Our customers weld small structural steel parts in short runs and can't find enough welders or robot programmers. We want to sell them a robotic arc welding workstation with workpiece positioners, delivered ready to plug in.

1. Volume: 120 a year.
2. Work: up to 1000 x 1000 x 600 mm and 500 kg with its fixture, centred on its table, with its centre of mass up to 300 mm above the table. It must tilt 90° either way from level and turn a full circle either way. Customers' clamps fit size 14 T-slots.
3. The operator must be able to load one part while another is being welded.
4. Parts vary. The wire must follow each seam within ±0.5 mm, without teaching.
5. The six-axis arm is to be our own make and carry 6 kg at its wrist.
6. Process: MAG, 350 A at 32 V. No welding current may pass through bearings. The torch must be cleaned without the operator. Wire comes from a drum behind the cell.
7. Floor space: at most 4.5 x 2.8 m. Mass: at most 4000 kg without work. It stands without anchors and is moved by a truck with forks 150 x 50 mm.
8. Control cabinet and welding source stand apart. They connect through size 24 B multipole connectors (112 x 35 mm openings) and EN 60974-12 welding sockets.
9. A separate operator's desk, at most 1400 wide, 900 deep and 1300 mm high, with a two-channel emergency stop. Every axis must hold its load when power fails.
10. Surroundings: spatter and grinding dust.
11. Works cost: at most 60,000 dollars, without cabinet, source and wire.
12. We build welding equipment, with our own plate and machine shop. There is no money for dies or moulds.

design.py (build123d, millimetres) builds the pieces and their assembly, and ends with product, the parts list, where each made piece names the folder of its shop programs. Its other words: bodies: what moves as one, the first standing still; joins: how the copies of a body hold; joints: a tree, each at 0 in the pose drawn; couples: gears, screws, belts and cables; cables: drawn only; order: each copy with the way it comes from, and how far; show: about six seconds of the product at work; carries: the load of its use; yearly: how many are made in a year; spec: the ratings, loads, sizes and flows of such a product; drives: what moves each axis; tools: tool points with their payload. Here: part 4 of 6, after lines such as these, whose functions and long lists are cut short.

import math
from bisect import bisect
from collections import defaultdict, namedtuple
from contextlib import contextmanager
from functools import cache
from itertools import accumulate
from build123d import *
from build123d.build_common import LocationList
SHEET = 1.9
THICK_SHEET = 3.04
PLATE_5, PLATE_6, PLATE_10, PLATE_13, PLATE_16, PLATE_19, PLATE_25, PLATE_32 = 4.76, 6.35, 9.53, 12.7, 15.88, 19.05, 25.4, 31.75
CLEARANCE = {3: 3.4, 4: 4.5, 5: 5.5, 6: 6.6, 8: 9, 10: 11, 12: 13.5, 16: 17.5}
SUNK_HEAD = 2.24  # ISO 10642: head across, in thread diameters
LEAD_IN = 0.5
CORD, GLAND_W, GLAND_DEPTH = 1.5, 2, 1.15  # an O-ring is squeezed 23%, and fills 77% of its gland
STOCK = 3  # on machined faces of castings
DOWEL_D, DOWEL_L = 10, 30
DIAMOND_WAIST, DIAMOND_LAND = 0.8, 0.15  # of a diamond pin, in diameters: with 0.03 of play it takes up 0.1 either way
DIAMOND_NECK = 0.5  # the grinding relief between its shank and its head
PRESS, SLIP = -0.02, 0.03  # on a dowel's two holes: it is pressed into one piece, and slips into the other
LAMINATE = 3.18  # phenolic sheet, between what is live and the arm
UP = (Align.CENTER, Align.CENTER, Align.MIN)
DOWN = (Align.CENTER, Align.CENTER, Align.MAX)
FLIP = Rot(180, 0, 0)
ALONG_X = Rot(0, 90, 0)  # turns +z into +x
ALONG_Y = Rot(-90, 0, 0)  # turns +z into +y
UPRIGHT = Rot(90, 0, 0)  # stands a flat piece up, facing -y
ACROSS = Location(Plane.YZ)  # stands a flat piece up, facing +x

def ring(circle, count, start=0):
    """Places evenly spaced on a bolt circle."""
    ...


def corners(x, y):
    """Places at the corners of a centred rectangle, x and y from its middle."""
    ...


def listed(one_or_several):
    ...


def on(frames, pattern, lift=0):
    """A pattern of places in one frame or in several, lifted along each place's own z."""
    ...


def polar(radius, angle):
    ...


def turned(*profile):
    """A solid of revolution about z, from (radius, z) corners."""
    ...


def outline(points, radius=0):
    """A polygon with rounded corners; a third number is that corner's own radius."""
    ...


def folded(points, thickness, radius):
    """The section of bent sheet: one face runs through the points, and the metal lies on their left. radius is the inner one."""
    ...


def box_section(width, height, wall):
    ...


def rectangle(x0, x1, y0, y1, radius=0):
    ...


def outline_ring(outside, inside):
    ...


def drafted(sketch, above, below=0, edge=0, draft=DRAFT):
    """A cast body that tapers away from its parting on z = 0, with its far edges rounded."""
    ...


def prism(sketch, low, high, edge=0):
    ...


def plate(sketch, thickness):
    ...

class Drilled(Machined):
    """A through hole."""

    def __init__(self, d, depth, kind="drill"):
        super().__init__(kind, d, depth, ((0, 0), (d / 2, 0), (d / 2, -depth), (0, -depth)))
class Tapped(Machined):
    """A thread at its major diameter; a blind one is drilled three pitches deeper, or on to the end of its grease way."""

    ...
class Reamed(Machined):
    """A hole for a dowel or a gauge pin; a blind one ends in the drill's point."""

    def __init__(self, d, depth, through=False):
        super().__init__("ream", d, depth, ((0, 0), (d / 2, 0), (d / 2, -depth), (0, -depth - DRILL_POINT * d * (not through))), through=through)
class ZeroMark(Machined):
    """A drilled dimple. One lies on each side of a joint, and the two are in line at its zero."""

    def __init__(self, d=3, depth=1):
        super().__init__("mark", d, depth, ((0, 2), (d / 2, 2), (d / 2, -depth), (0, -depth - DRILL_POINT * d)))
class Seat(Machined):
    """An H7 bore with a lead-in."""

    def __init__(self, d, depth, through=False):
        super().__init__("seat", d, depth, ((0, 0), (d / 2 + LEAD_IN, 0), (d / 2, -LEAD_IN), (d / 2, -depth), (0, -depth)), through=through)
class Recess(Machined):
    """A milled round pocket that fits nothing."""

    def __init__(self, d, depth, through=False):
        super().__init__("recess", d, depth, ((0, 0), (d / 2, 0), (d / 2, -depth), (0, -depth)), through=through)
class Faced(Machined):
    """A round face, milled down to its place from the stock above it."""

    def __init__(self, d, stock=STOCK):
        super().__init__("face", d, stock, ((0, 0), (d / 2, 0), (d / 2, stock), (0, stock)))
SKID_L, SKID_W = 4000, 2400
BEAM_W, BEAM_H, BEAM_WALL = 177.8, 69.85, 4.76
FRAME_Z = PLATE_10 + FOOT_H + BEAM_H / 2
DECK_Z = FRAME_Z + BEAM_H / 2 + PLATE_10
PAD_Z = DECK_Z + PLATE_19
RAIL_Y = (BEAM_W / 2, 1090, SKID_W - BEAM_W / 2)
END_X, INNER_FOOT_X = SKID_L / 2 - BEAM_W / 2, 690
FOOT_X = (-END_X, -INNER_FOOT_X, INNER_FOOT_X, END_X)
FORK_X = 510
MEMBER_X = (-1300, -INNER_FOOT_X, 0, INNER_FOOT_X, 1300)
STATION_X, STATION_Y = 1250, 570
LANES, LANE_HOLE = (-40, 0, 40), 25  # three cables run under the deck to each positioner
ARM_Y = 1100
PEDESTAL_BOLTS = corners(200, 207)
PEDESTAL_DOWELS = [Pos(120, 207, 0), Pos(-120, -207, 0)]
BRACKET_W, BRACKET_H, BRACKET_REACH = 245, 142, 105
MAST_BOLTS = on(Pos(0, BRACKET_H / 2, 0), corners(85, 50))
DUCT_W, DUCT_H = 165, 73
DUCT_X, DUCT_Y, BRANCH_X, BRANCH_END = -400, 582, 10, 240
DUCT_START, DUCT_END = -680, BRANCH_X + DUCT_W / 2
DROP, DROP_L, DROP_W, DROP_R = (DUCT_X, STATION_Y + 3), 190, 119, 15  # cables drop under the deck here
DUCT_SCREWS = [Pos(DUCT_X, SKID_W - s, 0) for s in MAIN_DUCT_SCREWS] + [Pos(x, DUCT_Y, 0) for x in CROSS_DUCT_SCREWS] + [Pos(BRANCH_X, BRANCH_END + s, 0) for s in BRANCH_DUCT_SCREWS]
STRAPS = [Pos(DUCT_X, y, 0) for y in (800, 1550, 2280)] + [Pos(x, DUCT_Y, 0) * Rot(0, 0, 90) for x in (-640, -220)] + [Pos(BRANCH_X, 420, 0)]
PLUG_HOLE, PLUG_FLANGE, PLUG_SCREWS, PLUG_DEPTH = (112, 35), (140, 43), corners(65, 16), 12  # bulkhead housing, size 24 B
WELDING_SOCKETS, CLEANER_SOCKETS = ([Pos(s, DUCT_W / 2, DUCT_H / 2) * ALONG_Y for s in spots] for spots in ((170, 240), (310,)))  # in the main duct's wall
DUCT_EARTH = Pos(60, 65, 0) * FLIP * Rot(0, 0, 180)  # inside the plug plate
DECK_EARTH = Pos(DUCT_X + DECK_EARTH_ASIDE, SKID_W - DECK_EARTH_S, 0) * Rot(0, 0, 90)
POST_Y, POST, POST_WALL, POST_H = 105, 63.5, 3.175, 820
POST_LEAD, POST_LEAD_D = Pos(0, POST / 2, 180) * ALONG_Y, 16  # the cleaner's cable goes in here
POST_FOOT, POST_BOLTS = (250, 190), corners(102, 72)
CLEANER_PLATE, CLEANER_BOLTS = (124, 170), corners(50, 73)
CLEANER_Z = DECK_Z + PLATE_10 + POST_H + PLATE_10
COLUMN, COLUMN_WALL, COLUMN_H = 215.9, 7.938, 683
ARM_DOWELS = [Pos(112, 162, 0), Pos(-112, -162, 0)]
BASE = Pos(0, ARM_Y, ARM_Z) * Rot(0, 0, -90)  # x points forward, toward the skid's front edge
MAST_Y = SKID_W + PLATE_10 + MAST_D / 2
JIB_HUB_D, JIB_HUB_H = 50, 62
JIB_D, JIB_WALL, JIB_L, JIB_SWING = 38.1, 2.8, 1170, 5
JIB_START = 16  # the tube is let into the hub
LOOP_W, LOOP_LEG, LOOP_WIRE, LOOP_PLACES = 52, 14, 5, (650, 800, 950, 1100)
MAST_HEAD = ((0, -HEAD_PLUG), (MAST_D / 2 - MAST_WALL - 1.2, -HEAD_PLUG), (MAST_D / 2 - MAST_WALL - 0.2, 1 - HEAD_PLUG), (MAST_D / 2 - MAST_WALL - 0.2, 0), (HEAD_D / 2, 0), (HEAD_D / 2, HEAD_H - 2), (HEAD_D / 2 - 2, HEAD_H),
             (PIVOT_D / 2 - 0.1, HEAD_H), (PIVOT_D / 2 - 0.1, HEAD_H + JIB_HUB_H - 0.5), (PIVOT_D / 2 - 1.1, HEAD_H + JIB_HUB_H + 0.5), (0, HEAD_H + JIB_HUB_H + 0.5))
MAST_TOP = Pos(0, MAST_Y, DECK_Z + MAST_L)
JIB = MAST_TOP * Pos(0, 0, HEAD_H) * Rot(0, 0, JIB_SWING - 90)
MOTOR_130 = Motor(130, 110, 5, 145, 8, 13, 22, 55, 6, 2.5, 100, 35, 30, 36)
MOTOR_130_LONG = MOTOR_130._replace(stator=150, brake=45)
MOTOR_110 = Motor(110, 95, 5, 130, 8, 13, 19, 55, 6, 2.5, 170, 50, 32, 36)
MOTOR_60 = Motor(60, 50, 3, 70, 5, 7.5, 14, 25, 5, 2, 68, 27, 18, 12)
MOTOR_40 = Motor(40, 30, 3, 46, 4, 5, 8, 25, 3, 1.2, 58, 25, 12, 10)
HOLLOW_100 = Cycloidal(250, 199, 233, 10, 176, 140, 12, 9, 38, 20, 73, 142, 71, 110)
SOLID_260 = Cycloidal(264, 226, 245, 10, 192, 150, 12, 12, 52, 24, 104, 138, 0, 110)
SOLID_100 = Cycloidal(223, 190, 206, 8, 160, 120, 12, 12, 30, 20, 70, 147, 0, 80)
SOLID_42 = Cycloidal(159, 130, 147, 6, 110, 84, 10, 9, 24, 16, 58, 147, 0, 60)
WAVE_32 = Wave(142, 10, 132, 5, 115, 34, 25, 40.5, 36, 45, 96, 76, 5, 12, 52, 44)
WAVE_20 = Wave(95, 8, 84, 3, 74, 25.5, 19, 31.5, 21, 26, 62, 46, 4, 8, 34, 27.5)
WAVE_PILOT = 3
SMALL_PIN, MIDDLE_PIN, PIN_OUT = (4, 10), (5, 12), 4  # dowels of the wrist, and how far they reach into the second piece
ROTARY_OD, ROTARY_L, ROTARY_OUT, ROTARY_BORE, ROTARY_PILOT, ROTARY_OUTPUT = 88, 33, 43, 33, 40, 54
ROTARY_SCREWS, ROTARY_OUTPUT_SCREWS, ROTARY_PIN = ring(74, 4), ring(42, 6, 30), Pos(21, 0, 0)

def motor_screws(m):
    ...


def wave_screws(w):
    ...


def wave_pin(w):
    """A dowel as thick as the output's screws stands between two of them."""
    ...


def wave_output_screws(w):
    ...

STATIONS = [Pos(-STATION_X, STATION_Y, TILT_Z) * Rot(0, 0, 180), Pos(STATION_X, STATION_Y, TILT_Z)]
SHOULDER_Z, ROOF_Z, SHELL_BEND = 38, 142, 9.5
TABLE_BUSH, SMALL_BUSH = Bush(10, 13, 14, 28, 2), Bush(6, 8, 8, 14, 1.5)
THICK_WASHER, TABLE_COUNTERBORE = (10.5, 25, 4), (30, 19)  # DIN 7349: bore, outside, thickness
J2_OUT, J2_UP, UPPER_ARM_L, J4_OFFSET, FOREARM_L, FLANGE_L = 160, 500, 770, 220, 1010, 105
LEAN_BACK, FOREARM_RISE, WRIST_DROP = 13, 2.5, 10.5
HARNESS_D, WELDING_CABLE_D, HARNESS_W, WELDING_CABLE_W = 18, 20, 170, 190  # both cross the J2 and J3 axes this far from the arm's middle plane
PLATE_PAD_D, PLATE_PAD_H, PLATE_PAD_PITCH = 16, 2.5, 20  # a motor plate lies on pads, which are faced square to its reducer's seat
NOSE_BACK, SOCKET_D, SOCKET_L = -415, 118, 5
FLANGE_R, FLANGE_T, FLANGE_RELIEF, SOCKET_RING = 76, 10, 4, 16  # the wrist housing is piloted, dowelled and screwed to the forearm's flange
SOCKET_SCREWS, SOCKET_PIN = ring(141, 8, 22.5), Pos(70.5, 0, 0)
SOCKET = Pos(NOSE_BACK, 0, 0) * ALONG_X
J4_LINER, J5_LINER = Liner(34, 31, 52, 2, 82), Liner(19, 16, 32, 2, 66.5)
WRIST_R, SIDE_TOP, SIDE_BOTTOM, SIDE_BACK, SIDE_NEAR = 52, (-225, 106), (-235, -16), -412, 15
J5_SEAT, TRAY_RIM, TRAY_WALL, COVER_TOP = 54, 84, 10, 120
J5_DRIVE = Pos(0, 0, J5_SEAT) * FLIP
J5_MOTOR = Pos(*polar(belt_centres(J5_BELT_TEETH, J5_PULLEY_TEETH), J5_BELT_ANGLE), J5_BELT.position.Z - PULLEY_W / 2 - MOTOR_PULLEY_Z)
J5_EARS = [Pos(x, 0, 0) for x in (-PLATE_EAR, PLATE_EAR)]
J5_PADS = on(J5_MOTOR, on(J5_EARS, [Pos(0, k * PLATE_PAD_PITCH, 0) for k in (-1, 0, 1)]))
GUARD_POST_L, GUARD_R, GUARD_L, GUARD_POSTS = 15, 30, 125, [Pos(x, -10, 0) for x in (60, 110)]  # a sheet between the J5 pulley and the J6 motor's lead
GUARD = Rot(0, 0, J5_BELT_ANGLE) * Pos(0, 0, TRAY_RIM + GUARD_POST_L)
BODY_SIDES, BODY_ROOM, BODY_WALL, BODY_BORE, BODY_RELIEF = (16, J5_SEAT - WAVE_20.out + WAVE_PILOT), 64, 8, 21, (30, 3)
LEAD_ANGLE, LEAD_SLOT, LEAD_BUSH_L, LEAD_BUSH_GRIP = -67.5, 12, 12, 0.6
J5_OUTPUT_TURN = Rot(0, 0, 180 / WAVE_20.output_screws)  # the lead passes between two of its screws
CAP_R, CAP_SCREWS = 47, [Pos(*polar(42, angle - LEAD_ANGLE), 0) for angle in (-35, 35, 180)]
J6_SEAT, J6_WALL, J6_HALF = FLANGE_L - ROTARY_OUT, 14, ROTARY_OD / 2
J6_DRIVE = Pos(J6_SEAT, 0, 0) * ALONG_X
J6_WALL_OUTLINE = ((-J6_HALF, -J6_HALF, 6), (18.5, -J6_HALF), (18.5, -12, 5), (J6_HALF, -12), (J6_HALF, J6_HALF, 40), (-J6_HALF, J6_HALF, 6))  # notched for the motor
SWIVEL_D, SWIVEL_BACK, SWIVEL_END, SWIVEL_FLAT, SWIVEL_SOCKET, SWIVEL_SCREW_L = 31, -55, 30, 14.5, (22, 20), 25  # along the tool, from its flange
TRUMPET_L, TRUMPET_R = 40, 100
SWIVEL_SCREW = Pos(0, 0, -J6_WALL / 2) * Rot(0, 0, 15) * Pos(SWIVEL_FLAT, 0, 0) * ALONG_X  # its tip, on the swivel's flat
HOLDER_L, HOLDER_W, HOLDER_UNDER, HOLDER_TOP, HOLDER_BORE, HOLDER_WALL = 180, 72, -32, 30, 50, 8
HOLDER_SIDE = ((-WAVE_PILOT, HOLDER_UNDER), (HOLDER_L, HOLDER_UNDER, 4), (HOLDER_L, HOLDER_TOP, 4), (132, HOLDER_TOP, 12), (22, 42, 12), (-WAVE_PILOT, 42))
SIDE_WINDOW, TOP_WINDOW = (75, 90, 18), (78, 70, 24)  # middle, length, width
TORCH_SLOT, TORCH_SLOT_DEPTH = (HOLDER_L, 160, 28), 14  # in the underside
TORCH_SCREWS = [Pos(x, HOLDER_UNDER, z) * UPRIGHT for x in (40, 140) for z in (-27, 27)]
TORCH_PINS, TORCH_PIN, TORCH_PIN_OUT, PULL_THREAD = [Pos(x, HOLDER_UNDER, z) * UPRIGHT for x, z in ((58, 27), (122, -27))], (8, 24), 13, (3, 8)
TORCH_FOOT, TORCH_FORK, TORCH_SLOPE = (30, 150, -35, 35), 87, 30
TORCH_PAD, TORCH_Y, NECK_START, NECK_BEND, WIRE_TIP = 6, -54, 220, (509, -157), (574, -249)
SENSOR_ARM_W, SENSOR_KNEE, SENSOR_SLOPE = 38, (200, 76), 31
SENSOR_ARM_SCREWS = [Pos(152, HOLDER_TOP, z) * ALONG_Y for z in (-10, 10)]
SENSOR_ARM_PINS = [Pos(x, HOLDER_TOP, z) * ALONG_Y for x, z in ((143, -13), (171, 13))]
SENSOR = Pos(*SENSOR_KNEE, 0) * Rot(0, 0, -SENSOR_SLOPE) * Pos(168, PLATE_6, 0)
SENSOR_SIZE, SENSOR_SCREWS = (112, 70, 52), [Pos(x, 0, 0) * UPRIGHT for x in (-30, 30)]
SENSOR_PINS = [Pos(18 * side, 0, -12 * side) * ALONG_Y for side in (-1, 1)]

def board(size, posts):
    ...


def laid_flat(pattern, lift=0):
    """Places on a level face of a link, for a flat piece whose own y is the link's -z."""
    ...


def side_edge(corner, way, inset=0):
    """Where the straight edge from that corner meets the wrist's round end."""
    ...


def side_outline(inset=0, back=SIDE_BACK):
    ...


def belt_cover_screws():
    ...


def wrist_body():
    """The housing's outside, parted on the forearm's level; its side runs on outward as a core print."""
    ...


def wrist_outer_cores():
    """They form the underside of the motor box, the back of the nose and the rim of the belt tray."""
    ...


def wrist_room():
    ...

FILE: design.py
def make_wrist_housing():
    with BuildPart() as housing:
        add(wrist_body())
        add(wrist_outer_cores(), mode=Mode.SUBTRACT)
        add(wrist_room(), mode=Mode.SUBTRACT)
        split(bisect_by=Plane.XY.offset(TRAY_RIM), keep=Keep.BOTTOM)
        with Locations(J5_DRIVE):
            Faced(2 * WRIST_R + 4, STOCK + 0.5)
            Seat(WAVE_20.body, WAVE_20.depth, through=True)
            with Locations(wave_screws(WAVE_20)):
                Tapped(3, 8)
        with Locations(SOCKET * FLIP):
            Faced(2 * FLANGE_R + 2)
            Seat(SOCKET_D, SOCKET_L)
            with Locations(SOCKET_SCREWS):
                Tapped(5, 11.5)
            with Locations(SOCKET_PIN):
                Reamed(MIDDLE_PIN[0] + SLIP, PIN_OUT + 2)
        with Locations(on(GUARD, GUARD_POSTS, -GUARD_POST_L)):
            Tapped(3, 7)
        with Locations(Pos(WRIST_R, 0, J5_SEAT + 8) * ALONG_X):
            ZeroMark()
        with Locations(on(Pos(), belt_cover_screws(), TRAY_RIM)):
            Tapped(4, 8)
        with Locations(J5_PADS):
            Faced(PLATE_PAD_D + 4)
        with Locations(on(J5_MOTOR, J5_EARS)):
            Tapped(5, 15, through=True)
    return housing.part


COVER_FLANGE, COVER_WALL, COVER_STOCK = 6, 4, 2


def belt_cover_body():
    with BuildPart() as cover:
        with Locations((0, 0, -COVER_STOCK)):
            add(drafted(side_outline(), COVER_FLANGE + COVER_STOCK))
            add(drafted(side_outline(TRAY_WALL), COVER_TOP - TRAY_RIM + COVER_STOCK, edge=4, draft=2))
    return cover.part


def belt_cover_room():
    return prism(side_outline(TRAY_WALL + COVER_WALL + 0.5), -COVER_STOCK, COVER_TOP - TRAY_RIM - COVER_WALL, 2)


def make_belt_cover():
    with BuildPart() as cover:
        add(belt_cover_body())
        add(belt_cover_room(), mode=Mode.SUBTRACT)
        split(bisect_by=Plane.XY, keep=Keep.TOP)
        with Locations(on(Pos(), belt_cover_screws(), COVER_FLANGE)):
            Drilled(CLEARANCE[4], COVER_FLANGE)
    return cover.part


def hand_outline():
    x, y = side_edge((J6_SEAT - J6_WALL, J6_HALF), -1)
    with BuildSketch() as shape:
        with BuildLine():
            Polyline((x, -y), (J6_SEAT - J6_WALL, -J6_HALF), (J6_SEAT, -J6_HALF), (J6_SEAT, J6_HALF), (J6_SEAT - J6_WALL, J6_HALF), (x, y))
            ThreePointArc((x, y), (-WRIST_R, 0), (x, -y))
        make_face()
    return shape.sketch


def lead_slot(angle):
    with BuildSketch() as shape:
        with Locations(Rot(0, 0, angle)):
            SlotCenterPoint((BODY_ROOM / 2 + 15, 0), (BODY_ROOM / 2 - 1, 0), LEAD_SLOT)
    return shape.sketch


def make_wrist_body():
    far, near = BODY_SIDES
    room = near - WAVE_PILOT - BODY_WALL - far
    with BuildPart() as body:
        add(prism(hand_outline(), far, near))
        with Locations(J6_DRIVE):
            add(prism(outline(J6_WALL_OUTLINE), -J6_WALL, 0))
            Seat(ROTARY_PILOT, J6_WALL + 0.5)
            with Locations(ROTARY_SCREWS):
                Tapped(5, 9)
            with Locations(SWIVEL_SCREW * Pos(0, 0, J6_HALF + 2 - SWIVEL_FLAT)):
                Tapped(6, J6_HALF + 2.5 - ROTARY_PILOT / 2, through=True)
        with Locations(Pos(0, 0, far) * FLIP):
            Recess(BODY_ROOM, room)
            with Locations((0, 0, -room)):
                Recess(*BODY_RELIEF)
            with Locations(CAP_SCREWS):
                Tapped(3, 8)
        add(prism(lead_slot(LEAD_ANGLE), far, far + LEAD_SLOT), mode=Mode.SUBTRACT)
        with Locations((0, 0, near)):
            Seat(WAVE_20.output, WAVE_PILOT)
        with Locations(Pos(0, 0, near - WAVE_PILOT) * J5_OUTPUT_TURN):
            Recess(J5_LINER.collar, J5_LINER.collar_h)
            Drilled(BODY_BORE, BODY_WALL)
            with Locations(wave_output_screws(WAVE_20)):
                Drilled(CLEARANCE[4], BODY_WALL)
            with Locations(wave_pin(WAVE_20)):
                Reamed(SMALL_PIN[0] + PRESS, BODY_WALL, through=True)
        with Locations(Pos(J6_SEAT - J6_WALL / 2, 0, J6_HALF), Pos(J6_SEAT - J6_WALL / 2, J6_HALF, 0) * ALONG_Y):
            ZeroMark()
    return body.part


def make_wrist_cap():
    with BuildPart() as cap:
        with BuildSketch():
            Circle(CAP_R)
            with Locations(CAP_SCREWS):
                Circle(CLEARANCE[3] / 2, mode=Mode.SUBTRACT)
        extrude(amount=SHEET)
    return cap.part


def slot(middle, length, width):
    with BuildSketch() as shape:
        with Locations((middle, 0)):
            SlotOverall(length, width)
    return shape.sketch


def make_torch_holder():
    with BuildPart() as holder:
        add(prism(outline(HOLDER_SIDE), -HOLDER_W / 2, HOLDER_W / 2))
        add(prism(slot(*SIDE_WINDOW), -HOLDER_W, HOLDER_W), mode=Mode.SUBTRACT)
        with Locations(ALONG_Y):
            add(prism(slot(*TOP_WINDOW), 0, HOLDER_W), mode=Mode.SUBTRACT)
            add(prism(slot(*TORCH_SLOT), HOLDER_UNDER, HOLDER_UNDER + TORCH_SLOT_DEPTH), mode=Mode.SUBTRACT)
        with Locations(Pos(HOLDER_L, 0, 0) * ALONG_X):
            Recess(HOLDER_BORE, HOLDER_L - HOLDER_WALL)
        with Locations(Pos(-WAVE_PILOT, 0, 0) * ALONG_X * FLIP):
            Seat(ROTARY_OUTPUT, WAVE_PILOT)
        with Locations(ALONG_X * FLIP):
            Recess(ROTARY_BORE, HOLDER_WALL, through=True)
            with Locations(ROTARY_OUTPUT_SCREWS):
                Drilled(CLEARANCE[4], HOLDER_WALL)
            with Locations(ROTARY_PIN):
                Reamed(SMALL_PIN[0] + PRESS, HOLDER_WALL, through=True)
        with Locations(TORCH_SCREWS):
            Tapped(6, 14.5)
        with Locations(TORCH_PINS):
            Reamed(TORCH_PIN[0] + PRESS, TORCH_PIN[1] - TORCH_PIN_OUT + 2)
        with Locations(SENSOR_ARM_SCREWS):
            Tapped(5, 10, through=True)
        with Locations(SENSOR_ARM_PINS):
            Reamed(SMALL_PIN[0] + PRESS, 11, through=True)
        with Locations(Pos(8, HOLDER_SIDE[-1][1], 0) * ALONG_Y):
            ZeroMark()
    return holder.part


def torch_insulator_outline():
    with BuildSketch() as shape:
        add(rectangle(*TORCH_FOOT, 3))
        add(slot(*TORCH_SLOT), mode=Mode.SUBTRACT)
    return shape.sketch


def make_torch_insulator():
    with BuildPart() as sheet:
        add(plate(torch_insulator_outline(), LAMINATE))
        for pattern, diameter in ((TORCH_SCREWS, SMALL_BUSH.d), (TORCH_PINS, TORCH_PIN[0])):
            with Locations(laid_flat(pattern, LAMINATE)):
                Drilled(diameter + 0.2, LAMINATE)
    return sheet.part


def make_torch_swivel():
    """The torch's standing part, in an insulating shell. The cable's plug locks into its back by a quarter turn; current, gas, wire and the sensor's lines turn in it without end."""
    socket, depth = SWIVEL_SOCKET[0] / 2, SWIVEL_BACK + TRUMPET_L + SWIVEL_SOCKET[1]
    with BuildPart() as swivel:
        with Locations(ALONG_X):
            add(turned((0, depth), (socket, depth), (socket, SWIVEL_BACK), (SWIVEL_D / 2 - LEAD_IN, SWIVEL_BACK), (SWIVEL_D / 2, SWIVEL_BACK + LEAD_IN), (SWIVEL_D / 2, SWIVEL_END), (0, SWIVEL_END)))
        for s in (0, 0.3 * TRUMPET_L, 0.6 * TRUMPET_L):  # it flares only in the plane in which J5 bends
            with BuildSketch(Plane.YZ.offset(SWIVEL_BACK + s)):
                SlotOverall(WELDING_CABLE_D + 0.4 + (TRUMPET_L - s) ** 2 / TRUMPET_R, SWIVEL_SOCKET[0] + 0.4)
        loft(mode=Mode.SUBTRACT)
        with Locations(Pos(-FLANGE_L, 0, 0) * J6_DRIVE * SWIVEL_SCREW):
            Box(J6_WALL, SWIVEL_D, SWIVEL_D, align=UP, mode=Mode.SUBTRACT)
    return swivel.part


def make_torch_body():
    """Its head turns on the swivel inside the holder, and leads down to the shank."""
    seat, bore, floor = HOLDER_UNDER - LAMINATE, SWIVEL_D / 2 + 0.05, SWIVEL_END + 0.05
    with BuildPart() as body:
        with Locations(Pos(0, TORCH_Y, 0) * ALONG_X):
            add(turned((0, -3), (13, -3), (18, 9), (18, 150), (14, 156), (14, 176), (22, 180), (22, NECK_START - 8), (14, NECK_START), (0, NECK_START)))
        with Locations(ALONG_Y):
            add(prism(rectangle(*TORCH_FOOT), seat - TORCH_PAD, seat))
        with Locations(ALONG_X):
            add(turned((0, floor), (bore, floor), (bore, 14), (18, 14), (20, 18), (20, TORCH_FORK), (12, TORCH_FORK + 10), (0, TORCH_FORK + 10)))
        with Locations(Pos(TORCH_FORK, 0, 0) * Rot(0, 0, -TORCH_SLOPE) * ALONG_X):
            Cylinder(12, -TORCH_Y / math.sin(math.radians(TORCH_SLOPE)), align=UP)
        for pattern, diameter in ((TORCH_SCREWS, SMALL_BUSH.d), (TORCH_PINS, TORCH_PIN[0] + SLIP)):
            with Locations(on(Pos(), pattern, LAMINATE)):
                Cylinder(diameter / 2, TORCH_PAD, align=UP, mode=Mode.SUBTRACT)
    return body.part


NOZZLE_L = 78
NOZZLE_WAY = (Vector(WIRE_TIP) - Vector(NECK_BEND)).normalized()
NOZZLE = Location(Plane(Vector(WIRE_TIP) - NOZZLE_WAY * NOZZLE_L, z_dir=NOZZLE_WAY))


def make_torch_neck():
    with BuildPart() as neck:
        with BuildLine() as path:
            FilletPolyline((NECK_START, TORCH_Y), (NECK_START + 12, TORCH_Y), NECK_BEND, NOZZLE.position, radius=45)
        with BuildSketch(Plane((NECK_START, TORCH_Y, 0), z_dir=(1, 0, 0))):
            Circle(9)
        sweep(path=path.wire())
    return neck.part


def make_torch_nozzle():
    """The gas nozzle, with the contact tip in it."""
    return turned((0, 0), (12, 0), (12, NOZZLE_L - 24), (9.5, NOZZLE_L - 2), (8, NOZZLE_L - 2), (8, 30), (3.5, 30), (3, NOZZLE_L), (0, NOZZLE_L))


def make_sensor_arm():
    x, y = polar(214, -SENSOR_SLOPE)
    with BuildPart() as arm:
        add(prism(folded([(138, HOLDER_TOP), (188, HOLDER_TOP), SENSOR_KNEE, (SENSOR_KNEE[0] + x, SENSOR_KNEE[1] + y)], PLATE_6, SHELL_BEND), -SENSOR_ARM_W / 2, SENSOR_ARM_W / 2))
        with Locations(on(Pos(), SENSOR_ARM_SCREWS, PLATE_6) + on(SENSOR, SENSOR_SCREWS, PLATE_6)):
            Drilled(CLEARANCE[5], PLATE_6)
        with Locations(on(Pos(), SENSOR_ARM_PINS, PLATE_6)):
            Reamed(SMALL_PIN[0] + SLIP, PLATE_6, through=True)
        with Locations(on(SENSOR, SENSOR_PINS)):
            Reamed(SMALL_PIN[0] + PRESS, PLATE_6, through=True)
    return arm.part


def make_seam_sensor():
    length, height, width = SENSOR_SIZE
    with BuildPart() as sensor:
        add(prism(outline([(-length / 2, 0), (length / 2, 0), (length / 2, height), (-length / 2 + 22, height), (-length / 2 + 22, height - 22), (-length / 2, height - 22)], 3), -width / 2, width / 2, 2))
        add(prism(outline([(length / 2 - 2, 0), (length / 2 + 46, -28), (length / 2 + 48, -25), (length / 2 - 2, 5)]), -18, 18))  # spatter shield
        with Locations([Pos(length / 2, y, 0) * ALONG_X for y in (22, 52)]):  # laser and camera windows
            Cylinder(10, 6, align=UP)
        with Locations(SENSOR_SCREWS):
            Cylinder(2.5, 10, align=DOWN, mode=Mode.SUBTRACT)
        with Locations(SENSOR_PINS):
            Cylinder((SMALL_PIN[0] + SLIP) / 2, PIN_OUT + 2, align=UP, mode=Mode.SUBTRACT)
    return sensor.part


# ---------------------------------------------------------------- console: x toward its back, from the foot of its front

CONSOLE = Pos(-4058, 1562, 0)
CONSOLE_HALF, CONSOLE_DEPTH, CABINET_W = 592, 490, 345
PLINTH_H, PLINTH_OUT, DESK_Z = 25, 8, 753
KNEE = ((0, 300), (-115, 410))
DESK_UNDER = DESK_Z - SHEET
CABINET_Y = CONSOLE_HALF - CABINET_W / 2
KNEE_HALF, KNEE_PANEL_X = CONSOLE_HALF - CABINET_W, 150
DESK_EDGE = ((-232, CONSOLE_HALF), (-232, 400, 20), (-84, 0, 1000), (-232, -400, 20), (-232, -CONSOLE_HALF))
DESK_EDGE_H, APRON_H = 23, 58
DESK_CABLE_HOLE, DESK_CABLE_HOLE_D = (360, -400), 70
LIFT_EYES = [Pos(265, side * 530, DESK_Z) for side in (-1, 1)]
TRIM_W, TRIM_H, TRIM_TOP, TRIM_FRONT, TRIM_NOSE = 31.75, 120.65, 779, -268, (48, 88)
CONSOLE_BACK = CONSOLE_DEPTH + PLATE_5
TRIM_CORNER_LEG = 12

TRIM_BACK, BACK_TRIM_HALF = CONSOLE_BACK - TRIM_CORNER_LEG, CONSOLE_HALF - TRIM_CORNER_LEG
TRIM_SIDE = ((TRIM_BACK, TRIM_TOP), (TRIM_FRONT, TRIM_TOP), (TRIM_FRONT, TRIM_TOP - TRIM_NOSE[0]), (TRIM_FRONT + TRIM_NOSE[1], TRIM_TOP - TRIM_H), (TRIM_BACK, TRIM_TOP - TRIM_H))
HOOD_HALF, HOOD_FOOT, HOOD_H, HOOD_BEND, HOOD_RIM, PANEL_SLOPE = 470, 115, 429, 18, 22, 71
HOOD_FRONT = Pos(HOOD_FOOT, 0, DESK_Z) * Rot(0, 0, -90) * Rot(PANEL_SLOPE, 0, 0)  # x to the operator's right, y up the slope; the roof is square to it
PANEL_SINK, PANEL_W, PANEL_H, LEDGE_W = 16, 2 * (HOOD_HALF - HOOD_RIM) - 2, 398, 60
PANEL, LEDGE_X = HOOD_FRONT * Pos(0, 8, -PANEL_SINK), HOOD_HALF - SHEET - LEDGE_W / 2
PANEL_SCREWS = on(Pos(0, PANEL_H / 2, 0), corners(LEDGE_X, 170))
SCREEN, SCREEN_SIZE, SCREEN_CUT = Pos(-95, 197, SHEET), (450, 296), (426, 272)
SCREEN_SCREWS, BEZEL = corners(219, 100), 7
BUTTON_HOLE = 22.3
BUTTON_FIELD, BUTTON_PITCH = Pos(315, 194, 0), (60, 62)
BUTTONS = [BUTTON_FIELD * Pos(i * BUTTON_PITCH[0], j * BUTTON_PITCH[1], SHEET) for j in (1, 0, -1) for i in (-1, 0, 1)]
BUTTON_FRAME, BUTTON_FRAME_WINDOW, BUTTON_FRAME_SCREWS = (180, 232), (156, 176), corners(BUTTON_PITCH[0], 106)
GREEN_BUTTONS, RED_BUTTONS, STOP_BUTTON = [BUTTONS[k] for k in (0, 1, 2, 5)], [BUTTONS[k] for k in (3, 4, 6, 7)], BUTTONS[8]
BACK = Pos(CONSOLE_DEPTH, 0, 0) * ACROSS
DOORS, DOOR_SIZE, DOOR_SCREWS = [Pos(side * 297, 365, 0) for side in (-1, 1)], (560, 560), corners(270, 200)
CONSOLE_PLUG = Pos(-420, 60, 0)
PLINTHS = [Pos(CONSOLE_DEPTH / 2, side * CABINET_Y, PLINTH_H) for side in (-1, 1)]
FLOOR, MOUNTING_PLATE = PLINTHS[0] * Pos(0, 0, PLATE_6), (420, 290)  # the electrics stand on this plate
CONSOLE_EARTH = Pos(140, 22, 0)  # the paint is masked round it
LUG_T, LUG_BARREL, LUG_END, TOOTHED_T = 0.8, 10, Pos(20, 0, 2.7), 0.8
COMPUTER, COMPUTER_SIZE, COMPUTER_SCREWS = Pos(-105, 0, 0), (170, 230, 70), corners(60, 125)
SUPPLY, SUPPLY_SIZE, SUPPLY_SCREWS = Pos(110, 85, 0), (159, 97, 30), [Pos(x, 0, 0) for x in (-86, 86)]
BUTTON_BOARD, BUTTON_BOARD_SIZE, BUTTON_POSTS = Pos(100, -70, 0), (120, 90), [Pos(x, y, 0) for x in (-55, 0, 55) for y in (-40, 40)]


def make_console_plinth():
    """A pan, upside down, with the floor of a cabinet on top."""
    length, width = CONSOLE_DEPTH + 2 * PLINTH_OUT, CABINET_W + 2 * PLINTH_OUT
    with BuildPart() as pan:
        for plane, across, along in ((Plane.XZ, length, width), (Plane.YZ, width, length)):
            with BuildSketch(plane):
                add(folded([(across / 2, -PLINTH_H), (across / 2, 0), (-across / 2, 0), (-across / 2, -PLINTH_H)], SHEET, SHEET))
            extrude(amount=along / 2 - 2 * SHEET - 0.5, both=True)
    return pan.part


def make_mounting_plate():
    """Thick enough to be tapped; welded on a plinth."""
    with BuildPart() as floor:
        with BuildSketch():
            RectangleRounded(*MOUNTING_PLATE, 6)
        extrude(amount=PLATE_6)
        for size, pattern in ((5, CONSOLE_EARTH), (4, on(COMPUTER, COMPUTER_SCREWS) + on(SUPPLY, SUPPLY_SCREWS)), (3, on(BUTTON_BOARD, BUTTON_POSTS))):
            with Locations(on(Pos(), pattern, PLATE_6)):
                Tapped(size, PLATE_6, through=True)
    return floor.part


def make_earth_lug():
    with BuildPart() as lug:
        with BuildSketch():
            Circle(4.75)
            Rectangle(LUG_END.position.X - LUG_BARREL + 1, 4, align=(Align.MIN, Align.CENTER))
            Circle(2.65, mode=Mode.SUBTRACT)
        extrude(amount=LUG_T)
        with Locations(LUG_END * ALONG_X):
            Cylinder(2.5, LUG_BARREL, align=DOWN)
    return lug.part


def make_toothed_washer():
    with BuildPart() as lock:
        with BuildSketch():
            add(outline_ring(10, 5.3))
            with PolarLocations(5, 8):
                Rectangle(2.4, 1, mode=Mode.SUBTRACT)
        extrude(amount=TOOTHED_T)
    return lock.part


def cabinet_front():
    return [(KNEE[1][0], DESK_UNDER), KNEE[1], KNEE[0], (0, PLINTH_H)]


def make_console_side():
    return plate(outline([*cabinet_front(), (CONSOLE_DEPTH, PLINTH_H), (CONSOLE_DEPTH, DESK_UNDER)]), SHEET)


def make_cabinet_front():
    with BuildPart() as front:
        with BuildSketch(Plane.XZ):
            add(folded(cabinet_front(), SHEET, SHEET))
        extrude(amount=CABINET_W / 2 - SHEET, both=True)
        with BuildSketch(Plane.YZ):  # air grille
            with Locations((0, 165)):
                with GridLocations(74, 15, 3, 13):
                    SlotOverall(66, 6)
        extrude(amount=SHEET, mode=Mode.SUBTRACT)
    return front.part


def make_knee_panel():
    low = KNEE_HALF - PLINTH_OUT - 1
    return plate(outline([(-low, 0), (low, 0), (low, PLINTH_H + 1), (KNEE_HALF, PLINTH_H + 1), (KNEE_HALF, DESK_UNDER), (-KNEE_HALF, DESK_UNDER), (-KNEE_HALF, PLINTH_H + 1), (-low, PLINTH_H + 1)]), SHEET)


def make_console_back():
    with BuildPart() as back:
        with BuildSketch():
            add(rectangle(-CONSOLE_HALF, CONSOLE_HALF, PLINTH_H, DESK_UNDER))
            with Locations(DOORS):
                RectangleRounded(DOOR_SIZE[0] - 40, DOOR_SIZE[1] - 40, 10, mode=Mode.SUBTRACT)
            with Locations(CONSOLE_PLUG):
                RectangleRounded(*PLUG_HOLE, 3, mode=Mode.SUBTRACT)
        extrude(amount=PLATE_5)
        with Locations(on(DOORS, DOOR_SCREWS, PLATE_5) + on(CONSOLE_PLUG, PLUG_SCREWS, PLATE_5)):
            Tapped(4, PLATE_5, through=True)
    return back.part


def make_console_door():
    with BuildPart() as door:
        with BuildSketch():
            RectangleRounded(*DOOR_SIZE, 6)
            with Locations(DOOR_SCREWS):
                Circle(CLEARANCE[4] / 2, mode=Mode.SUBTRACT)
        extrude(amount=SHEET)
    return door.part


def make_desk_top():
    with BuildPart() as top:
        with BuildSketch():
            add(outline([*DESK_EDGE, (CONSOLE_BACK, -CONSOLE_HALF), (CONSOLE_BACK, CONSOLE_HALF)]))
            with Locations(DESK_CABLE_HOLE):
                Circle(DESK_CABLE_HOLE_D / 2, mode=Mode.SUBTRACT)
            with Locations([(eye.position.X, eye.position.Y) for eye in LIFT_EYES]):
                Circle(CLEARANCE[12] / 2, mode=Mode.SUBTRACT)
        extrude(amount=SHEET)
    return top.part


def make_eye_pad():
    with BuildPart() as pad:
        Box(120, 2 * (CONSOLE_HALF - SHEET - abs(LIFT_EYES[0].position.Y)), PLATE_13, align=UP)
        with Locations((0, 0, PLATE_13)):
            Tapped(12, PLATE_13, through=True)
    return pad.part


def make_desk_edge():
    return plate(folded(DESK_EDGE, SHEET, SHEET), DESK_EDGE_H)


def make_desk_apron():
    return plate(folded([(-166, 285), (-104, 0, 1000), (-166, -285)], SHEET, SHEET), APRON_H)


def make_trim_cheek():
    return plate(outline(TRIM_SIDE, 2 * SHEET), SHEET)


def make_trim_top():
    """Top, nose and slope of a side trim, between its two cheeks."""
    toe = Vector(TRIM_SIDE[3]) + (Vector(TRIM_SIDE[2]) - Vector(TRIM_SIDE[3])).normalized() * 3
    return plate(folded([*TRIM_SIDE[:3], (toe.X, toe.Y)], SHEET, SHEET), TRIM_W - 2 * SHEET)


def make_trim_bottom():
    return plate(folded([(TRIM_SIDE[3][0] + 2, TRIM_SIDE[3][1]), TRIM_SIDE[4], (TRIM_BACK, TRIM_TOP - SHEET)], SHEET, SHEET), TRIM_W - 2 * SHEET)


TRIM_WALL = 1.6


def make_back_trim():
    return plate(box_section(TRIM_W, TRIM_H, TRIM_WALL), 2 * BACK_TRIM_HALF)


def make_trim_corner():
    """About the desk's corner."""
    return plate(folded([(TRIM_W, -TRIM_CORNER_LEG), (TRIM_W, TRIM_W), (-TRIM_CORNER_LEG, TRIM_W)], SHEET, TRIM_W - SHEET), TRIM_H)


def make_trim_corner_cap():
    inside, leg = TRIM_W - SHEET, -TRIM_CORNER_LEG
    return plate(outline([(0, 0), (0, leg), (inside, leg), (inside, inside, inside), (leg, inside), (leg, 0)]), SHEET)


def hood_back_height(up_the_slope):
    """Where a plane that lies parallel to the hood's roof meets the console's back."""
    run, rise = polar(1, PANEL_SLOPE)
    return DESK_Z + (up_the_slope - (CONSOLE_DEPTH - HOOD_FOOT) * run) / rise


def make_monitor_hood():
    """Both sides and the roof, with a round bend between them."""
    straight = HOOD_H - HOOD_BEND - SHEET
    x, z = polar(straight, PANEL_SLOPE)
    front, back = (HOOD_FOOT + x, DESK_Z + z), (CONSOLE_DEPTH, hood_back_height(straight))
    with BuildPart() as hood:
        with BuildSketch(Plane(HOOD_FRONT)):
            add(folded([(HOOD_HALF, straight - 10), (HOOD_HALF, HOOD_H), (-HOOD_HALF, HOOD_H), (-HOOD_HALF, straight - 10)], SHEET, HOOD_BEND))
        extrude(amount=-math.dist(front, back))
        with BuildSketch(Plane.XZ.offset(-HOOD_HALF), Plane.XZ.offset(HOOD_HALF - SHEET)):
            add(outline([(HOOD_FOOT, DESK_Z), (CONSOLE_DEPTH, DESK_Z), back, front]))
        extrude(amount=SHEET)
    return hood.part


def make_monitor_back():
    half, top = HOOD_HALF - SHEET, hood_back_height(HOOD_H - SHEET)
    return plate(outline([(-half, DESK_Z), (half, DESK_Z), (half, top, HOOD_BEND + 1.5), (-half, top, HOOD_BEND + 1.5)]), SHEET)


def make_monitor_rim():
    """Stands round the panel, on the hood's front edge."""
    inner, lintel, corner = HOOD_HALF - HOOD_RIM, HOOD_H - HOOD_RIM, HOOD_BEND + SHEET
    right = [(inner, lintel, 2), (inner, 0), (HOOD_HALF, 0), (HOOD_HALF, HOOD_H, corner)]
    return plate(outline(right + [(-x, *rest) for x, *rest in right[::-1]]), SHEET)


def make_panel_ledge():
    with BuildPart() as ledge:
        Box(LEDGE_W, PANEL_H - 30, PLATE_5, align=UP)
        with Locations([(0, place.position.Y - PANEL_H / 2, PLATE_5) for place in PANEL_SCREWS[:2]]):
            Tapped(4, PLATE_5, through=True)
    return ledge.part


def make_operator_panel():
    with BuildPart() as panel:
        with BuildSketch():
            add(rectangle(-PANEL_W / 2, PANEL_W / 2, 0, PANEL_H, 2))
            with Locations((SCREEN.position.X, SCREEN.position.Y)):
                RectangleRounded(*SCREEN_CUT, 2, mode=Mode.SUBTRACT)
            with Locations([(place.position.X, place.position.Y) for place in BUTTONS]):
                Circle(BUTTON_HOLE / 2, mode=Mode.SUBTRACT)
            with Locations(PANEL_SCREWS + on(Pos(SCREEN.position.X, SCREEN.position.Y), SCREEN_SCREWS) + on(BUTTON_FIELD, BUTTON_FRAME_SCREWS)):
                Circle(CLEARANCE[4] / 2, mode=Mode.SUBTRACT)
        extrude(amount=SHEET)
    return panel.part


def make_button_frame():
    """Stiffens the panel from behind, where the stop button is struck; only its four screws show."""
    with BuildPart() as frame:
        with BuildSketch():
            RectangleRounded(*BUTTON_FRAME, 6)
            RectangleRounded(*BUTTON_FRAME_WINDOW, 3, mode=Mode.SUBTRACT)
        extrude(amount=PLATE_5)
        with Locations(on(Pos(), BUTTON_FRAME_SCREWS, PLATE_5)):
            Tapped(4, PLATE_5, through=True)
    return frame.part


def make_monitor():
    with BuildPart() as screen:
        add(prism(rectangle(-SCREEN_SIZE[0] / 2, SCREEN_SIZE[0] / 2, -SCREEN_SIZE[1] / 2, SCREEN_SIZE[1] / 2, 5), 0, BEZEL, 1.5))
        with BuildSketch():
            RectangleRounded(SCREEN_CUT[0] - 0.6, SCREEN_CUT[1] - 0.6, 3)
        extrude(amount=-45)
        with Locations((0, 0, BEZEL)):
            Box(410, 256, 1, align=DOWN, mode=Mode.SUBTRACT)
        with Locations(SCREEN_SCREWS):
            Cylinder(2, 5.5, align=UP, mode=Mode.SUBTRACT)
    return screen.part


def make_push_button():
    return turned((0, -16), (11, -16), (11, 0), (14.75, 0), (14.75, 9), (13.5, 11), (11.5, 11), (11.5, 9), (0, 10))


def make_stop_button():
    return turned((0, -16), (11, -16), (11, 0), (14.75, 0), (14.75, 11), (11, 11), (11, 20), (20, 20), (20, 33), (15, 38), (0, 39))


def make_contact_block():
    with BuildPart() as block:
        with Locations((0, 0, -SHEET)):
            Cylinder(14.5, 8, align=DOWN)
            with Locations((0, 0, -8)):
                Box(30, 40, 38, align=DOWN)
        Cylinder(11, 16, align=DOWN, mode=Mode.SUBTRACT)
    return block.part


def eared_box(size, ears, screws):
    with BuildPart() as case:
        with BuildSketch():
            RectangleRounded(*ears, 3)
            with Locations(screws):
                Circle(CLEARANCE[4] / 2, mode=Mode.SUBTRACT)
        extrude(amount=2)
        Box(*size, align=UP)
    return case.part


def make_computer():
    with BuildPart() as computer:
        add(eared_box(COMPUTER_SIZE, (COMPUTER_SIZE[0], COMPUTER_SIZE[1] + 36), COMPUTER_SCREWS))
        with Locations((0, 0, COMPUTER_SIZE[2])):  # cooling fins
            with GridLocations(0, 16, 1, 13):
                Box(COMPUTER_SIZE[0], 9, 12, align=DOWN, mode=Mode.SUBTRACT)
    return computer.part


def make_power_supply():
    return eared_box(SUPPLY_SIZE, (SUPPLY_SIZE[0] + 26, 30), SUPPLY_SCREWS)


def make_button_board():
    return board(BUTTON_BOARD_SIZE, BUTTON_POSTS)


# ---------------------------------------------------------------- standard screws

# Cap screws are of class 12.9. Those in the drives, the arm and the tables are tightened to torque, with threadlocker.
WASHERS = {6: (6.4, 12, 1.6), 10: (10.5, 20, 2), 12: (13, 24, 2.5), 16: (17, 30, 3)}  # ISO 7089: bore, outside, thickness
CAP_HEAD = {3: 5.5, 4: 7, 5: 8.5, 6: 10, 8: 13, 10: 16, 12: 18, 16: 24}
CAP_KEY = {3: 2.5, 4: 3, 5: 4, 6: 5, 8: 6, 10: 8, 12: 10, 16: 14}
BUTTON_HEAD = {3: 5.7, 4: 7.6, 5: 9.5, 6: 10.5}
SMALL_KEY = {3: 2, 4: 2.5, 5: 3, 6: 4, 8: 5, 12: 8}
CAP, BUTTON, SUNK, SET = "ISO4762", "ISO7380", "ISO10642", "ISO4026"


@cache
def screw(standard, size, length):
    r = size / 2
    if standard == CAP:
        head, key, socket = ((r, 0), (CAP_HEAD[size] / 2, 0), (CAP_HEAD[size] / 2, size), (0, size)), CAP_KEY[size], 0.55 * size
    elif standard == BUTTON:
        head, key, socket = ((r, 0), (BUTTON_HEAD[size] / 2, 0), (0.43 * BUTTON_HEAD[size], 0.3 * size), (0.42 * size, 0.55 * size), (0, 0.55 * size)), SMALL_KEY[size], 0.35 * size
    elif standard == SUNK:
        head, key, socket = ((r, r - SUNK_HEAD * r), (SUNK_HEAD * r, 0), (0, 0)), SMALL_KEY[size], 0.35 * size
    else:
        head, key, socket = ((r, 0), (0, 0)), r, 0.4 * size
    with BuildPart() as bolt:
        add(turned((0, -length), (r, -length), *head))
        with BuildSketch(Plane.XY.offset(head[-1][1])):
            RegularPolygon(key / 2, 6, major_radius=False)
        extrude(amount=-socket, mode=Mode.SUBTRACT)
    return bolt.part


def washer(size):
    bore, outside, thickness = WASHERS[size]
    return plate(outline_ring(outside, bore), thickness)


def make_earth_nut():
    """ISO 4032 M5."""
    with BuildPart() as nut:
        with BuildSketch():
            RegularPolygon(4, 6, major_radius=False)
            Circle(2.5, mode=Mode.SUBTRACT)
        extrude(amount=4.7)
    return nut.part


def dowel(d, length):
    return turned((0, 0), (0.4 * d, 0), (d / 2, 0.1 * d), (d / 2, length - 0.1 * d), (0.4 * d, length), (0, length))


def diamond_pin(d, length, out):
    """The end that stands out is relieved along x, toward the round dowel or the pilot, so that the pair takes up an error in its pitch."""
    waist, land = DIAMOND_WAIST * d / 2, DIAMOND_LAND * d / 2
    with BuildPart() as pin:
        add(dowel(d, length))
        with BuildSketch(Plane.XY.offset(length - out)):
            Circle(0.6 * d)
            Polygon((waist, 0), (land, d / 2), (0, d), (-land, d / 2), (-waist, 0), (-land, -d / 2), (0, -d), (land, -d / 2), align=None, mode=Mode.SUBTRACT)
        extrude(amount=out, mode=Mode.SUBTRACT)
        add(prism(outline_ring(1.2 * d, d - DIAMOND_NECK), length - out - DIAMOND_NECK, length - out), mode=Mode.SUBTRACT)
    return pin.part


def make_diamond_pin():
    return diamond_pin(DOWEL_D, DOWEL_L, DOWEL_L / 2)


def pull_pin(blank):
    with BuildPart() as pin:
        add(blank)
        with Locations((0, 0, TORCH_PIN[1])):
            Cylinder(PULL_THREAD[0] / 2, PULL_THREAD[1], align=DOWN, mode=Mode.SUBTRACT)
    return pin.part


def make_ceramic_dowel():
    return pull_pin(dowel(*TORCH_PIN))


def make_ceramic_diamond_pin():
    return pull_pin(diamond_pin(*TORCH_PIN, TORCH_PIN_OUT))


# ---------------------------------------------------------------- placing, in the order of assembly

X, Y, Z = Vector(1, 0, 0), Vector(0, 1, 0), Vector(0, 0, 1)
SCREW_NAMES = {CAP: "Cap screw", BUTTON: "Button screw", SUNK: "Countersunk screw", SET: "Set screw"}
TRAVEL = 300
places, bodies, standards = defaultdict(list), defaultdict(list), {}
joins, joints, couples, drives, tools = [], [], [], [], []
stages = [[]]  # the steps of the whole, and of each group that is being built


def xyz(vector):
    return [round(value, 5) for value in vector]


def along(frame, way=Z):
    """A direction of that frame, in the product."""
    return (frame * Pos(way)).position - frame.position


def locate(body, name, where):
    """Gives copies of a piece their places on a body, and returns their names."""
    first = len(places[name]) + 1
    places[name] += listed(where)
    copies = [f"{name}-{number}" for number in range(first, len(places[name]) + 1)]
    bodies[body] += copies
    return copies


def step(copies, way, travel=TRAVEL):
    """way is the direction from which they come, or the moves from their place outward."""
    stages[-1].append({"put": copies, **({"path": [xyz(move) for move in way]} if isinstance(way, list) else {"from": xyz(way), "travel": travel})})
    return copies


def put(body, name, where, way=Z, travel=TRAVEL):
    return step(locate(body, name, where), way, travel)


def join(kind, copies, others):
    """Joins each copy to the other in its turn, or to the only one."""
    count = max(len(copies), len(others))
    joins.extend([copies[k % len(copies)], others[k % len(others)], kind] for k in range(count))
    return copies


def weld(body, name, where, to, way=Z, travel=TRAVEL):
    return join("weld", put(body, name, where, way, travel), to)


def fasten(body, standard, size, length, where, aside=None):
    """Screws go in along their own axes; those that point one way share a step. aside are the moves that bring them there."""
    name, ways = f"{SCREW_NAMES[standard]} M{size}x{length}", defaultdict(list)
    standards[name] = f"{standard} M{size}x{length}"
    for place, copy in zip(listed(where), locate(body, name, where)):
        ways[tuple(xyz(along(place)))].append(copy)
    for way, copies in ways.items():
        step(copies, [Vector(way) * (length + 2), *aside] if aside else way, length + 5)


def fasten_on_washers(body, size, length, where):
    """Cap screws on a soft casting or over wide holes."""
    standards[f"Washer M{size}"] = f"ISO7089 M{size}"
    put(body, f"Washer M{size}", where, along(where[0]), 60)
    fasten(body, CAP, size, length, on(where, Pos(), WASHERS[size][2]))


def fasten_insulated(body, bush, length, where):
    """Cap screws in insulating bushes; steel washers spread their load over the collars."""
    bush_name, washer_name, thickness = ("Insulating bush", "Thick washer", THICK_WASHER[2]) if bush == TABLE_BUSH else ("Small insulating bush", "Washer M6", WASHERS[6][2])
    put(body, bush_name, where, along(where[0]), 60)
    put(body, washer_name, on(where, Pos(), bush.collar_h), along(where[0]), 60)
    fasten(body, CAP, bush.screw, length, on(where, Pos(), bush.collar_h + thickness))


def press_pins(body, size, where, into, out, name):
    """Pins are pressed into a joint face, and stand so far out of it. One that clocks a piloted piece is a diamond pin, with its relief toward the pilot."""
    join("press", put(body, name, on(where, Pos(), out - size[1]), along(listed(where)[0]), size[1] + 5), into)


def press_pair(body, where, into, size=(DOWEL_D, DOWEL_L), out=DOWEL_L / 2, names=("Dowel", "Diamond pin")):
    """A round dowel, and a diamond pin whose relief looks toward it."""
    first, second = where
    toward = (second.inverse() * first).position
    for name, place in zip(names, (first, second * Rot(0, 0, math.degrees(math.atan2(toward.Y, toward.X))))):
        press_pins(body, size, place, into, out, name)


def seal(body, bore, face, way=None):
    """An O-ring, in the gland under that face."""
    standards[f"O-ring {bore}"] = f"ORING {bore}x{CORD}"
    put(body, f"O-ring {bore}", face * Pos(0, 0, -GLAND_DEPTH / 2), way or along(face), 160)


def plug_port(body, where, size=8):
    fasten(body, SET, size, size, on(where, Pos(), -1))


@contextmanager
def group(name, way=Z, travel=TRAVEL):
    stages.append([])
    yield
    steps = stages.pop()
    stages[-1].append({"group": name, "steps": steps})
    step(["@" + name], way, travel)


def hinge(name, parent, body, frame, travel=None, **more):
    joints.append({"name": name, "type": "hinge", "on": parent, "moves": body, "at": xyz(frame.position), "axis": xyz(along(frame)), **({"range": list(travel)} if travel else {}), **more})


def fit_skid():
    lengthwise = Rot(0, 0, 90)
    front = put("skid", "Side rail", Pos(0, RAIL_Y[0], FRAME_Z))
    short = weld("skid", "Short member", [Pos(x, (RAIL_Y[0] + RAIL_Y[1]) / 2, FRAME_Z) * lengthwise for x in MEMBER_X], front)
    middle = weld("skid", "Middle rail", Pos(0, RAIL_Y[1], FRAME_Z), short)
    long = weld("skid", "Long member", [Pos(x, (RAIL_Y[1] + RAIL_Y[2]) / 2, FRAME_Z) * lengthwise for x in MEMBER_X], middle)
    rear = weld("skid", "Side rail", Pos(0, RAIL_Y[2], FRAME_Z) * Rot(0, 0, 180), long)
    ends = weld("skid", "End rail", [Pos(side * END_X, SKID_W / 2, FRAME_Z) * Rot(0, 0, 90 * side) for side in (-1, 1)], front)
    join("weld", ends, middle)
    join("weld", ends, rear)
    forks = weld("skid", "Fork tube", [Pos(side * FORK_X, SKID_W / 2, FRAME_Z - BEAM_H) * lengthwise for side in (-1, 1)], front, -Z)
    join("weld", forks, rear)
    for rails, y in zip((front, [ends[0], *middle, *middle, ends[1]], rear), RAIL_Y):
        feet = weld("skid", "Foot", [Pos(x, y, PLATE_10) for x in FOOT_X], rails, -Z)
        weld("skid", "Foot plate", [Pos(x, y, 0) for x in FOOT_X], feet, -Z)
    decks = [weld("skid", name, Pos(0, 0, DECK_Z - PLATE_10), front + middle + rear + [end])[0] for name, end in zip(("Left deck", "Right deck"), ends)]
    join("weld", decks[:1], decks[1:])
    weld("skid", "Station pad", [Pos(station.position.X, STATION_Y, DECK_Z) for station in STATIONS], decks)
    weld("skid", "Arm pad", Pos(0, ARM_Y, DECK_Z), decks)
    weld("skid", "Mast bracket", Pos(0, SKID_W, DECK_Z) * UPRIGHT, decks)
    for x, member in zip(MEMBER_X, short):  # only the tilt motors' cables go on through the outer members
        side = math.copysign(1, x)
        sleeves = [Pos(x + side * BEAM_W / 2, STATION_Y + lane, FRAME_Z) * Rot(0, 90 * side, 0) for lane in (LANES if abs(x) < STATION_X else LANES[1:2])]
        join("snap", put("skid", "Cable sleeve", sleeves, [(BEAM_W + 8) * side * X, -TRAVEL * Z]), [member])
    gussets = [Pos(x, SKID_W - PLATE_13, DECK_Z) * Rot(0, 0, -90) * UPRIGHT for x in (PLATE_13 - BRACKET_W / 2, BRACKET_W / 2)]
    join("weld", weld("skid", "Mast gusset", gussets, decks), ["Mast bracket-1"])


def fit_column(name, centre, side, foot_t, gusset_t, height, top):
    foot = put("skid", f"{name} foot", centre)
    tube = weld("skid", f"{name} column", centre * Pos(0, 0, foot_t), foot)
    join("weld", weld("skid", f"{name} gusset", on(on(centre, ring(side, 4), foot_t), Pos(0, gusset_t / 2, 0) * UPRIGHT), foot), tube)
    weld("skid", f"{name} top", top, tube)


def fit_pedestal():
    centre = Pos(0, ARM_Y, PAD_Z)
    press_pair("skid", on(centre, PEDESTAL_DOWELS), ["Arm pad-1"])
    with group("pedestal"):
        fit_column("Pedestal", centre, COLUMN, PLATE_19, PLATE_10, COLUMN_H, BASE * Pos(0, 0, -PLATE_19))
    fasten_on_washers("skid", 16, 40, on(centre, PEDESTAL_BOLTS, PLATE_19))
    press_pair("skid", on(BASE, ARM_DOWELS), ["Pedestal top-1"])


def fit_cleaner():
    centre, top = Pos(0, POST_Y, DECK_Z), Pos(0, POST_Y, CLEANER_Z)
    with group("cleaner post"):
        fit_column("Post", centre, POST, PLATE_10, PLATE_6, POST_H, top * Pos(0, 0, -PLATE_10))
    put("skid", "Post grommet", centre * Pos(0, 0, PLATE_10) * POST_LEAD, Y, 100)
    fasten("skid", SUNK, 6, 16, on(centre, POST_BOLTS, PLATE_10))
    put("skid", "Torch cleaner", top)
    for bolt in on(top, CLEANER_BOLTS, 8):
        fasten("skid", CAP, 8, 16, bolt, [X * math.copysign(TRAVEL, bolt.position.X)])


def fit_connector(frame, name="Multipole connector"):
    """A multipole connector, on the outer face of a wall."""
    put("skid", name, frame, along(frame))
    fasten("skid", BUTTON, 4, 8, on(frame, PLUG_SCREWS, 4))


DUCT_PLUG_PLATE = Pos(DUCT_X, SKID_W, DECK_Z) * Rot(0, 0, 180) * UPRIGHT
DUCT_PLUG = DUCT_PLUG_PLATE * Pos(0, DUCT_H / 2, PLATE_5)
MAIN_DUCT = Pos(DUCT_X, SKID_W, DECK_Z) * Rot(0, 0, -90)


def fit_duct():
    deck = Pos(0, 0, DECK_Z)
    with group("duct"):
        cross = put("skid", "Cross duct", deck * Pos(0, DUCT_Y, 0))
        main = weld("skid", "Main duct", MAIN_DUCT, cross)
        branch = weld("skid", "Branch duct", deck * Pos(BRANCH_X, BRANCH_END, 0) * Rot(0, 0, 90), cross)
        weld("skid", "Duct end", deck * Pos(DUCT_END, DUCT_Y, 0) * ACROSS, cross)
        weld("skid", "Duct plug plate", DUCT_PLUG_PLATE, main)
        weld("skid", "Duct strap", on(deck, STRAPS, DUCT_H - PLATE_6), 3 * main + 2 * cross + branch)
    fasten("skid", BUTTON, 6, 10, on(deck, DUCT_SCREWS, SHEET))
    put("skid", "Drop grommet", deck * Pos(*DROP, SHEET))
    fasten("skid", BUTTON, 5, 10, fit_lug("skid", deck * DECK_EARTH))
    fasten("skid", BUTTON, 5, 8, fit_lug("skid", DUCT_PLUG_PLATE * DUCT_EARTH, [-30 * Y, 100 * Z]), [-30 * Y, 100 * Z])
    fit_connector(DUCT_PLUG)
    for name, pattern in (("Welding socket", WELDING_SOCKETS), ("Cleaner socket", CLEANER_SOCKETS)):
        put("skid", name, on(MAIN_DUCT, pattern), X, 60)
        put("skid", f"{name} nut", on(MAIN_DUCT, pattern), [-40 * X, 100 * Z])
    put("skid", "Duct lid", deck * Pos(0, 0, DUCT_H))
    put("skid", "Toothed washer", on(deck, STRAPS, DUCT_H + THICK_SHEET))  # they bite through the paint, and earth the lid
    fasten("skid", BUTTON, 5, 10, on(deck, STRAPS, DUCT_H + THICK_SHEET + TOOTHED_T))


def fit_boom():
    flange, axis = Pos(0, SKID_W + PLATE_10, DECK_Z) * UPRIGHT, JIB * Pos(0, 0, JIB_HUB_H / 2)
    with group("mast", Y):
        mast = put("skid", "Mast", Pos(0, MAST_Y, DECK_Z))
        weld("skid", "Mast plate", flange, mast, -Y)
        weld("skid", "Mast head", MAST_TOP, mast)
        join("press", put("skid", "Mast plug", Pos(0, MAST_Y, DECK_Z) * FLIP, -Z), mast)
    fasten("skid", CAP, 10, 20, on(on(flange, MAST_BOLTS), FLIP))
    with group("jib"):
        hub = put("jib", "Jib hub", JIB)
        tube = weld("jib", "Jib", axis * Pos(JIB_START, 0, 0) * ALONG_X, hub, along(JIB, X))
        weld("jib", "Jib loop", [axis * Pos(x, 0, -JIB_D / 2) * FLIP for x in LOOP_PLACES], tube, -Z)
        join("press", put("jib", "Jib plug", axis * Pos(JIB_START + JIB_L, 0, 0) * ALONG_X, along(JIB, X)), tube)
    put("skid", "Eye bolt", MAST_TOP * Pos(0, 0, MAST_HEAD[-1][1]))
    hinge("jib swing", "skid", "jib", JIB)  # a free, greased pivot: the jib trails the wire conduit


MOTOR_NAMES = {MOTOR_130: "Motor 1300 W", MOTOR_130_LONG: "Motor 2500 W", MOTOR_110: "Motor 2300 W", MOTOR_60: "Motor 400 W", MOTOR_40: "Motor 150 W"}
REDUCER_NAMES = {HOLLOW_100: "Hollow reducer", SOLID_260: "Tilt reducer", SOLID_100: "J2 reducer", SOLID_42: "J3 reducer", WAVE_32: "J4 reducer", WAVE_20: "J5 reducer"}
RATIOS, ROTARY_RATIO = {HOLLOW_100: 36.75, SOLID_260: 351, SOLID_100: 141, SOLID_42: 141, WAVE_32: -50, WAVE_20: -50}, 40
Rating = namedtuple("Rating", "range rated peak speed")
FOREARM_DROP = LEAN_BACK - FOREARM_RISE
AXES = {"J1": Rating((-170, 170), 860, 2150, 198), "J2": Rating((-153 - LEAN_BACK, 92 - LEAN_BACK), 900, 2500, 198), "J3": Rating((FOREARM_DROP - 80, FOREARM_DROP + 100), 412, 1029, 169),
        "J4": Rating((-140, 140), 50, 150, 360), "J5": Rating((WRIST_DROP - 120, WRIST_DROP + 120), 25, 56, 360), "J6": Rating((-360, 360), 11, 33, 600),
        "tilt": Rating((-90, 90), 3100, 6500, 50), "turn": Rating((-360, 360), 860, 2150, 70)}  # the tilt holds 500 kg with its centre 300 above the table


def fit_motor(joint, body, m, frame):
    """Stator, rotor, brake and encoder come as one unit, and drive that joint."""
    name, rotor, axis = MOTOR_NAMES[m], f"{joint} rotor", AXES[joint.split()[-1]]
    unit = [locate(rotor if part == "rotor" else body, f"{name} {part}", frame)[0] for part in ("stator", "rotor", "brake", "encoder")]
    step(unit, -along(frame))
    hinge(rotor, body, rotor, frame)
    drives.append({"joint": joint, "by": unit[:2], "rated": axis.rated, "peak": axis.peak, "speed": axis.speed, "brake": True})


def motor_bolts(m, frame):
    return on(frame * FLIP, motor_screws(m), m.flange)


def gearing(follower, joint, ratio, fast, slow):
    couples.append({"follows": follower, "drive": joint, "ratio": ratio, "between": fast + slow, "unit": True})
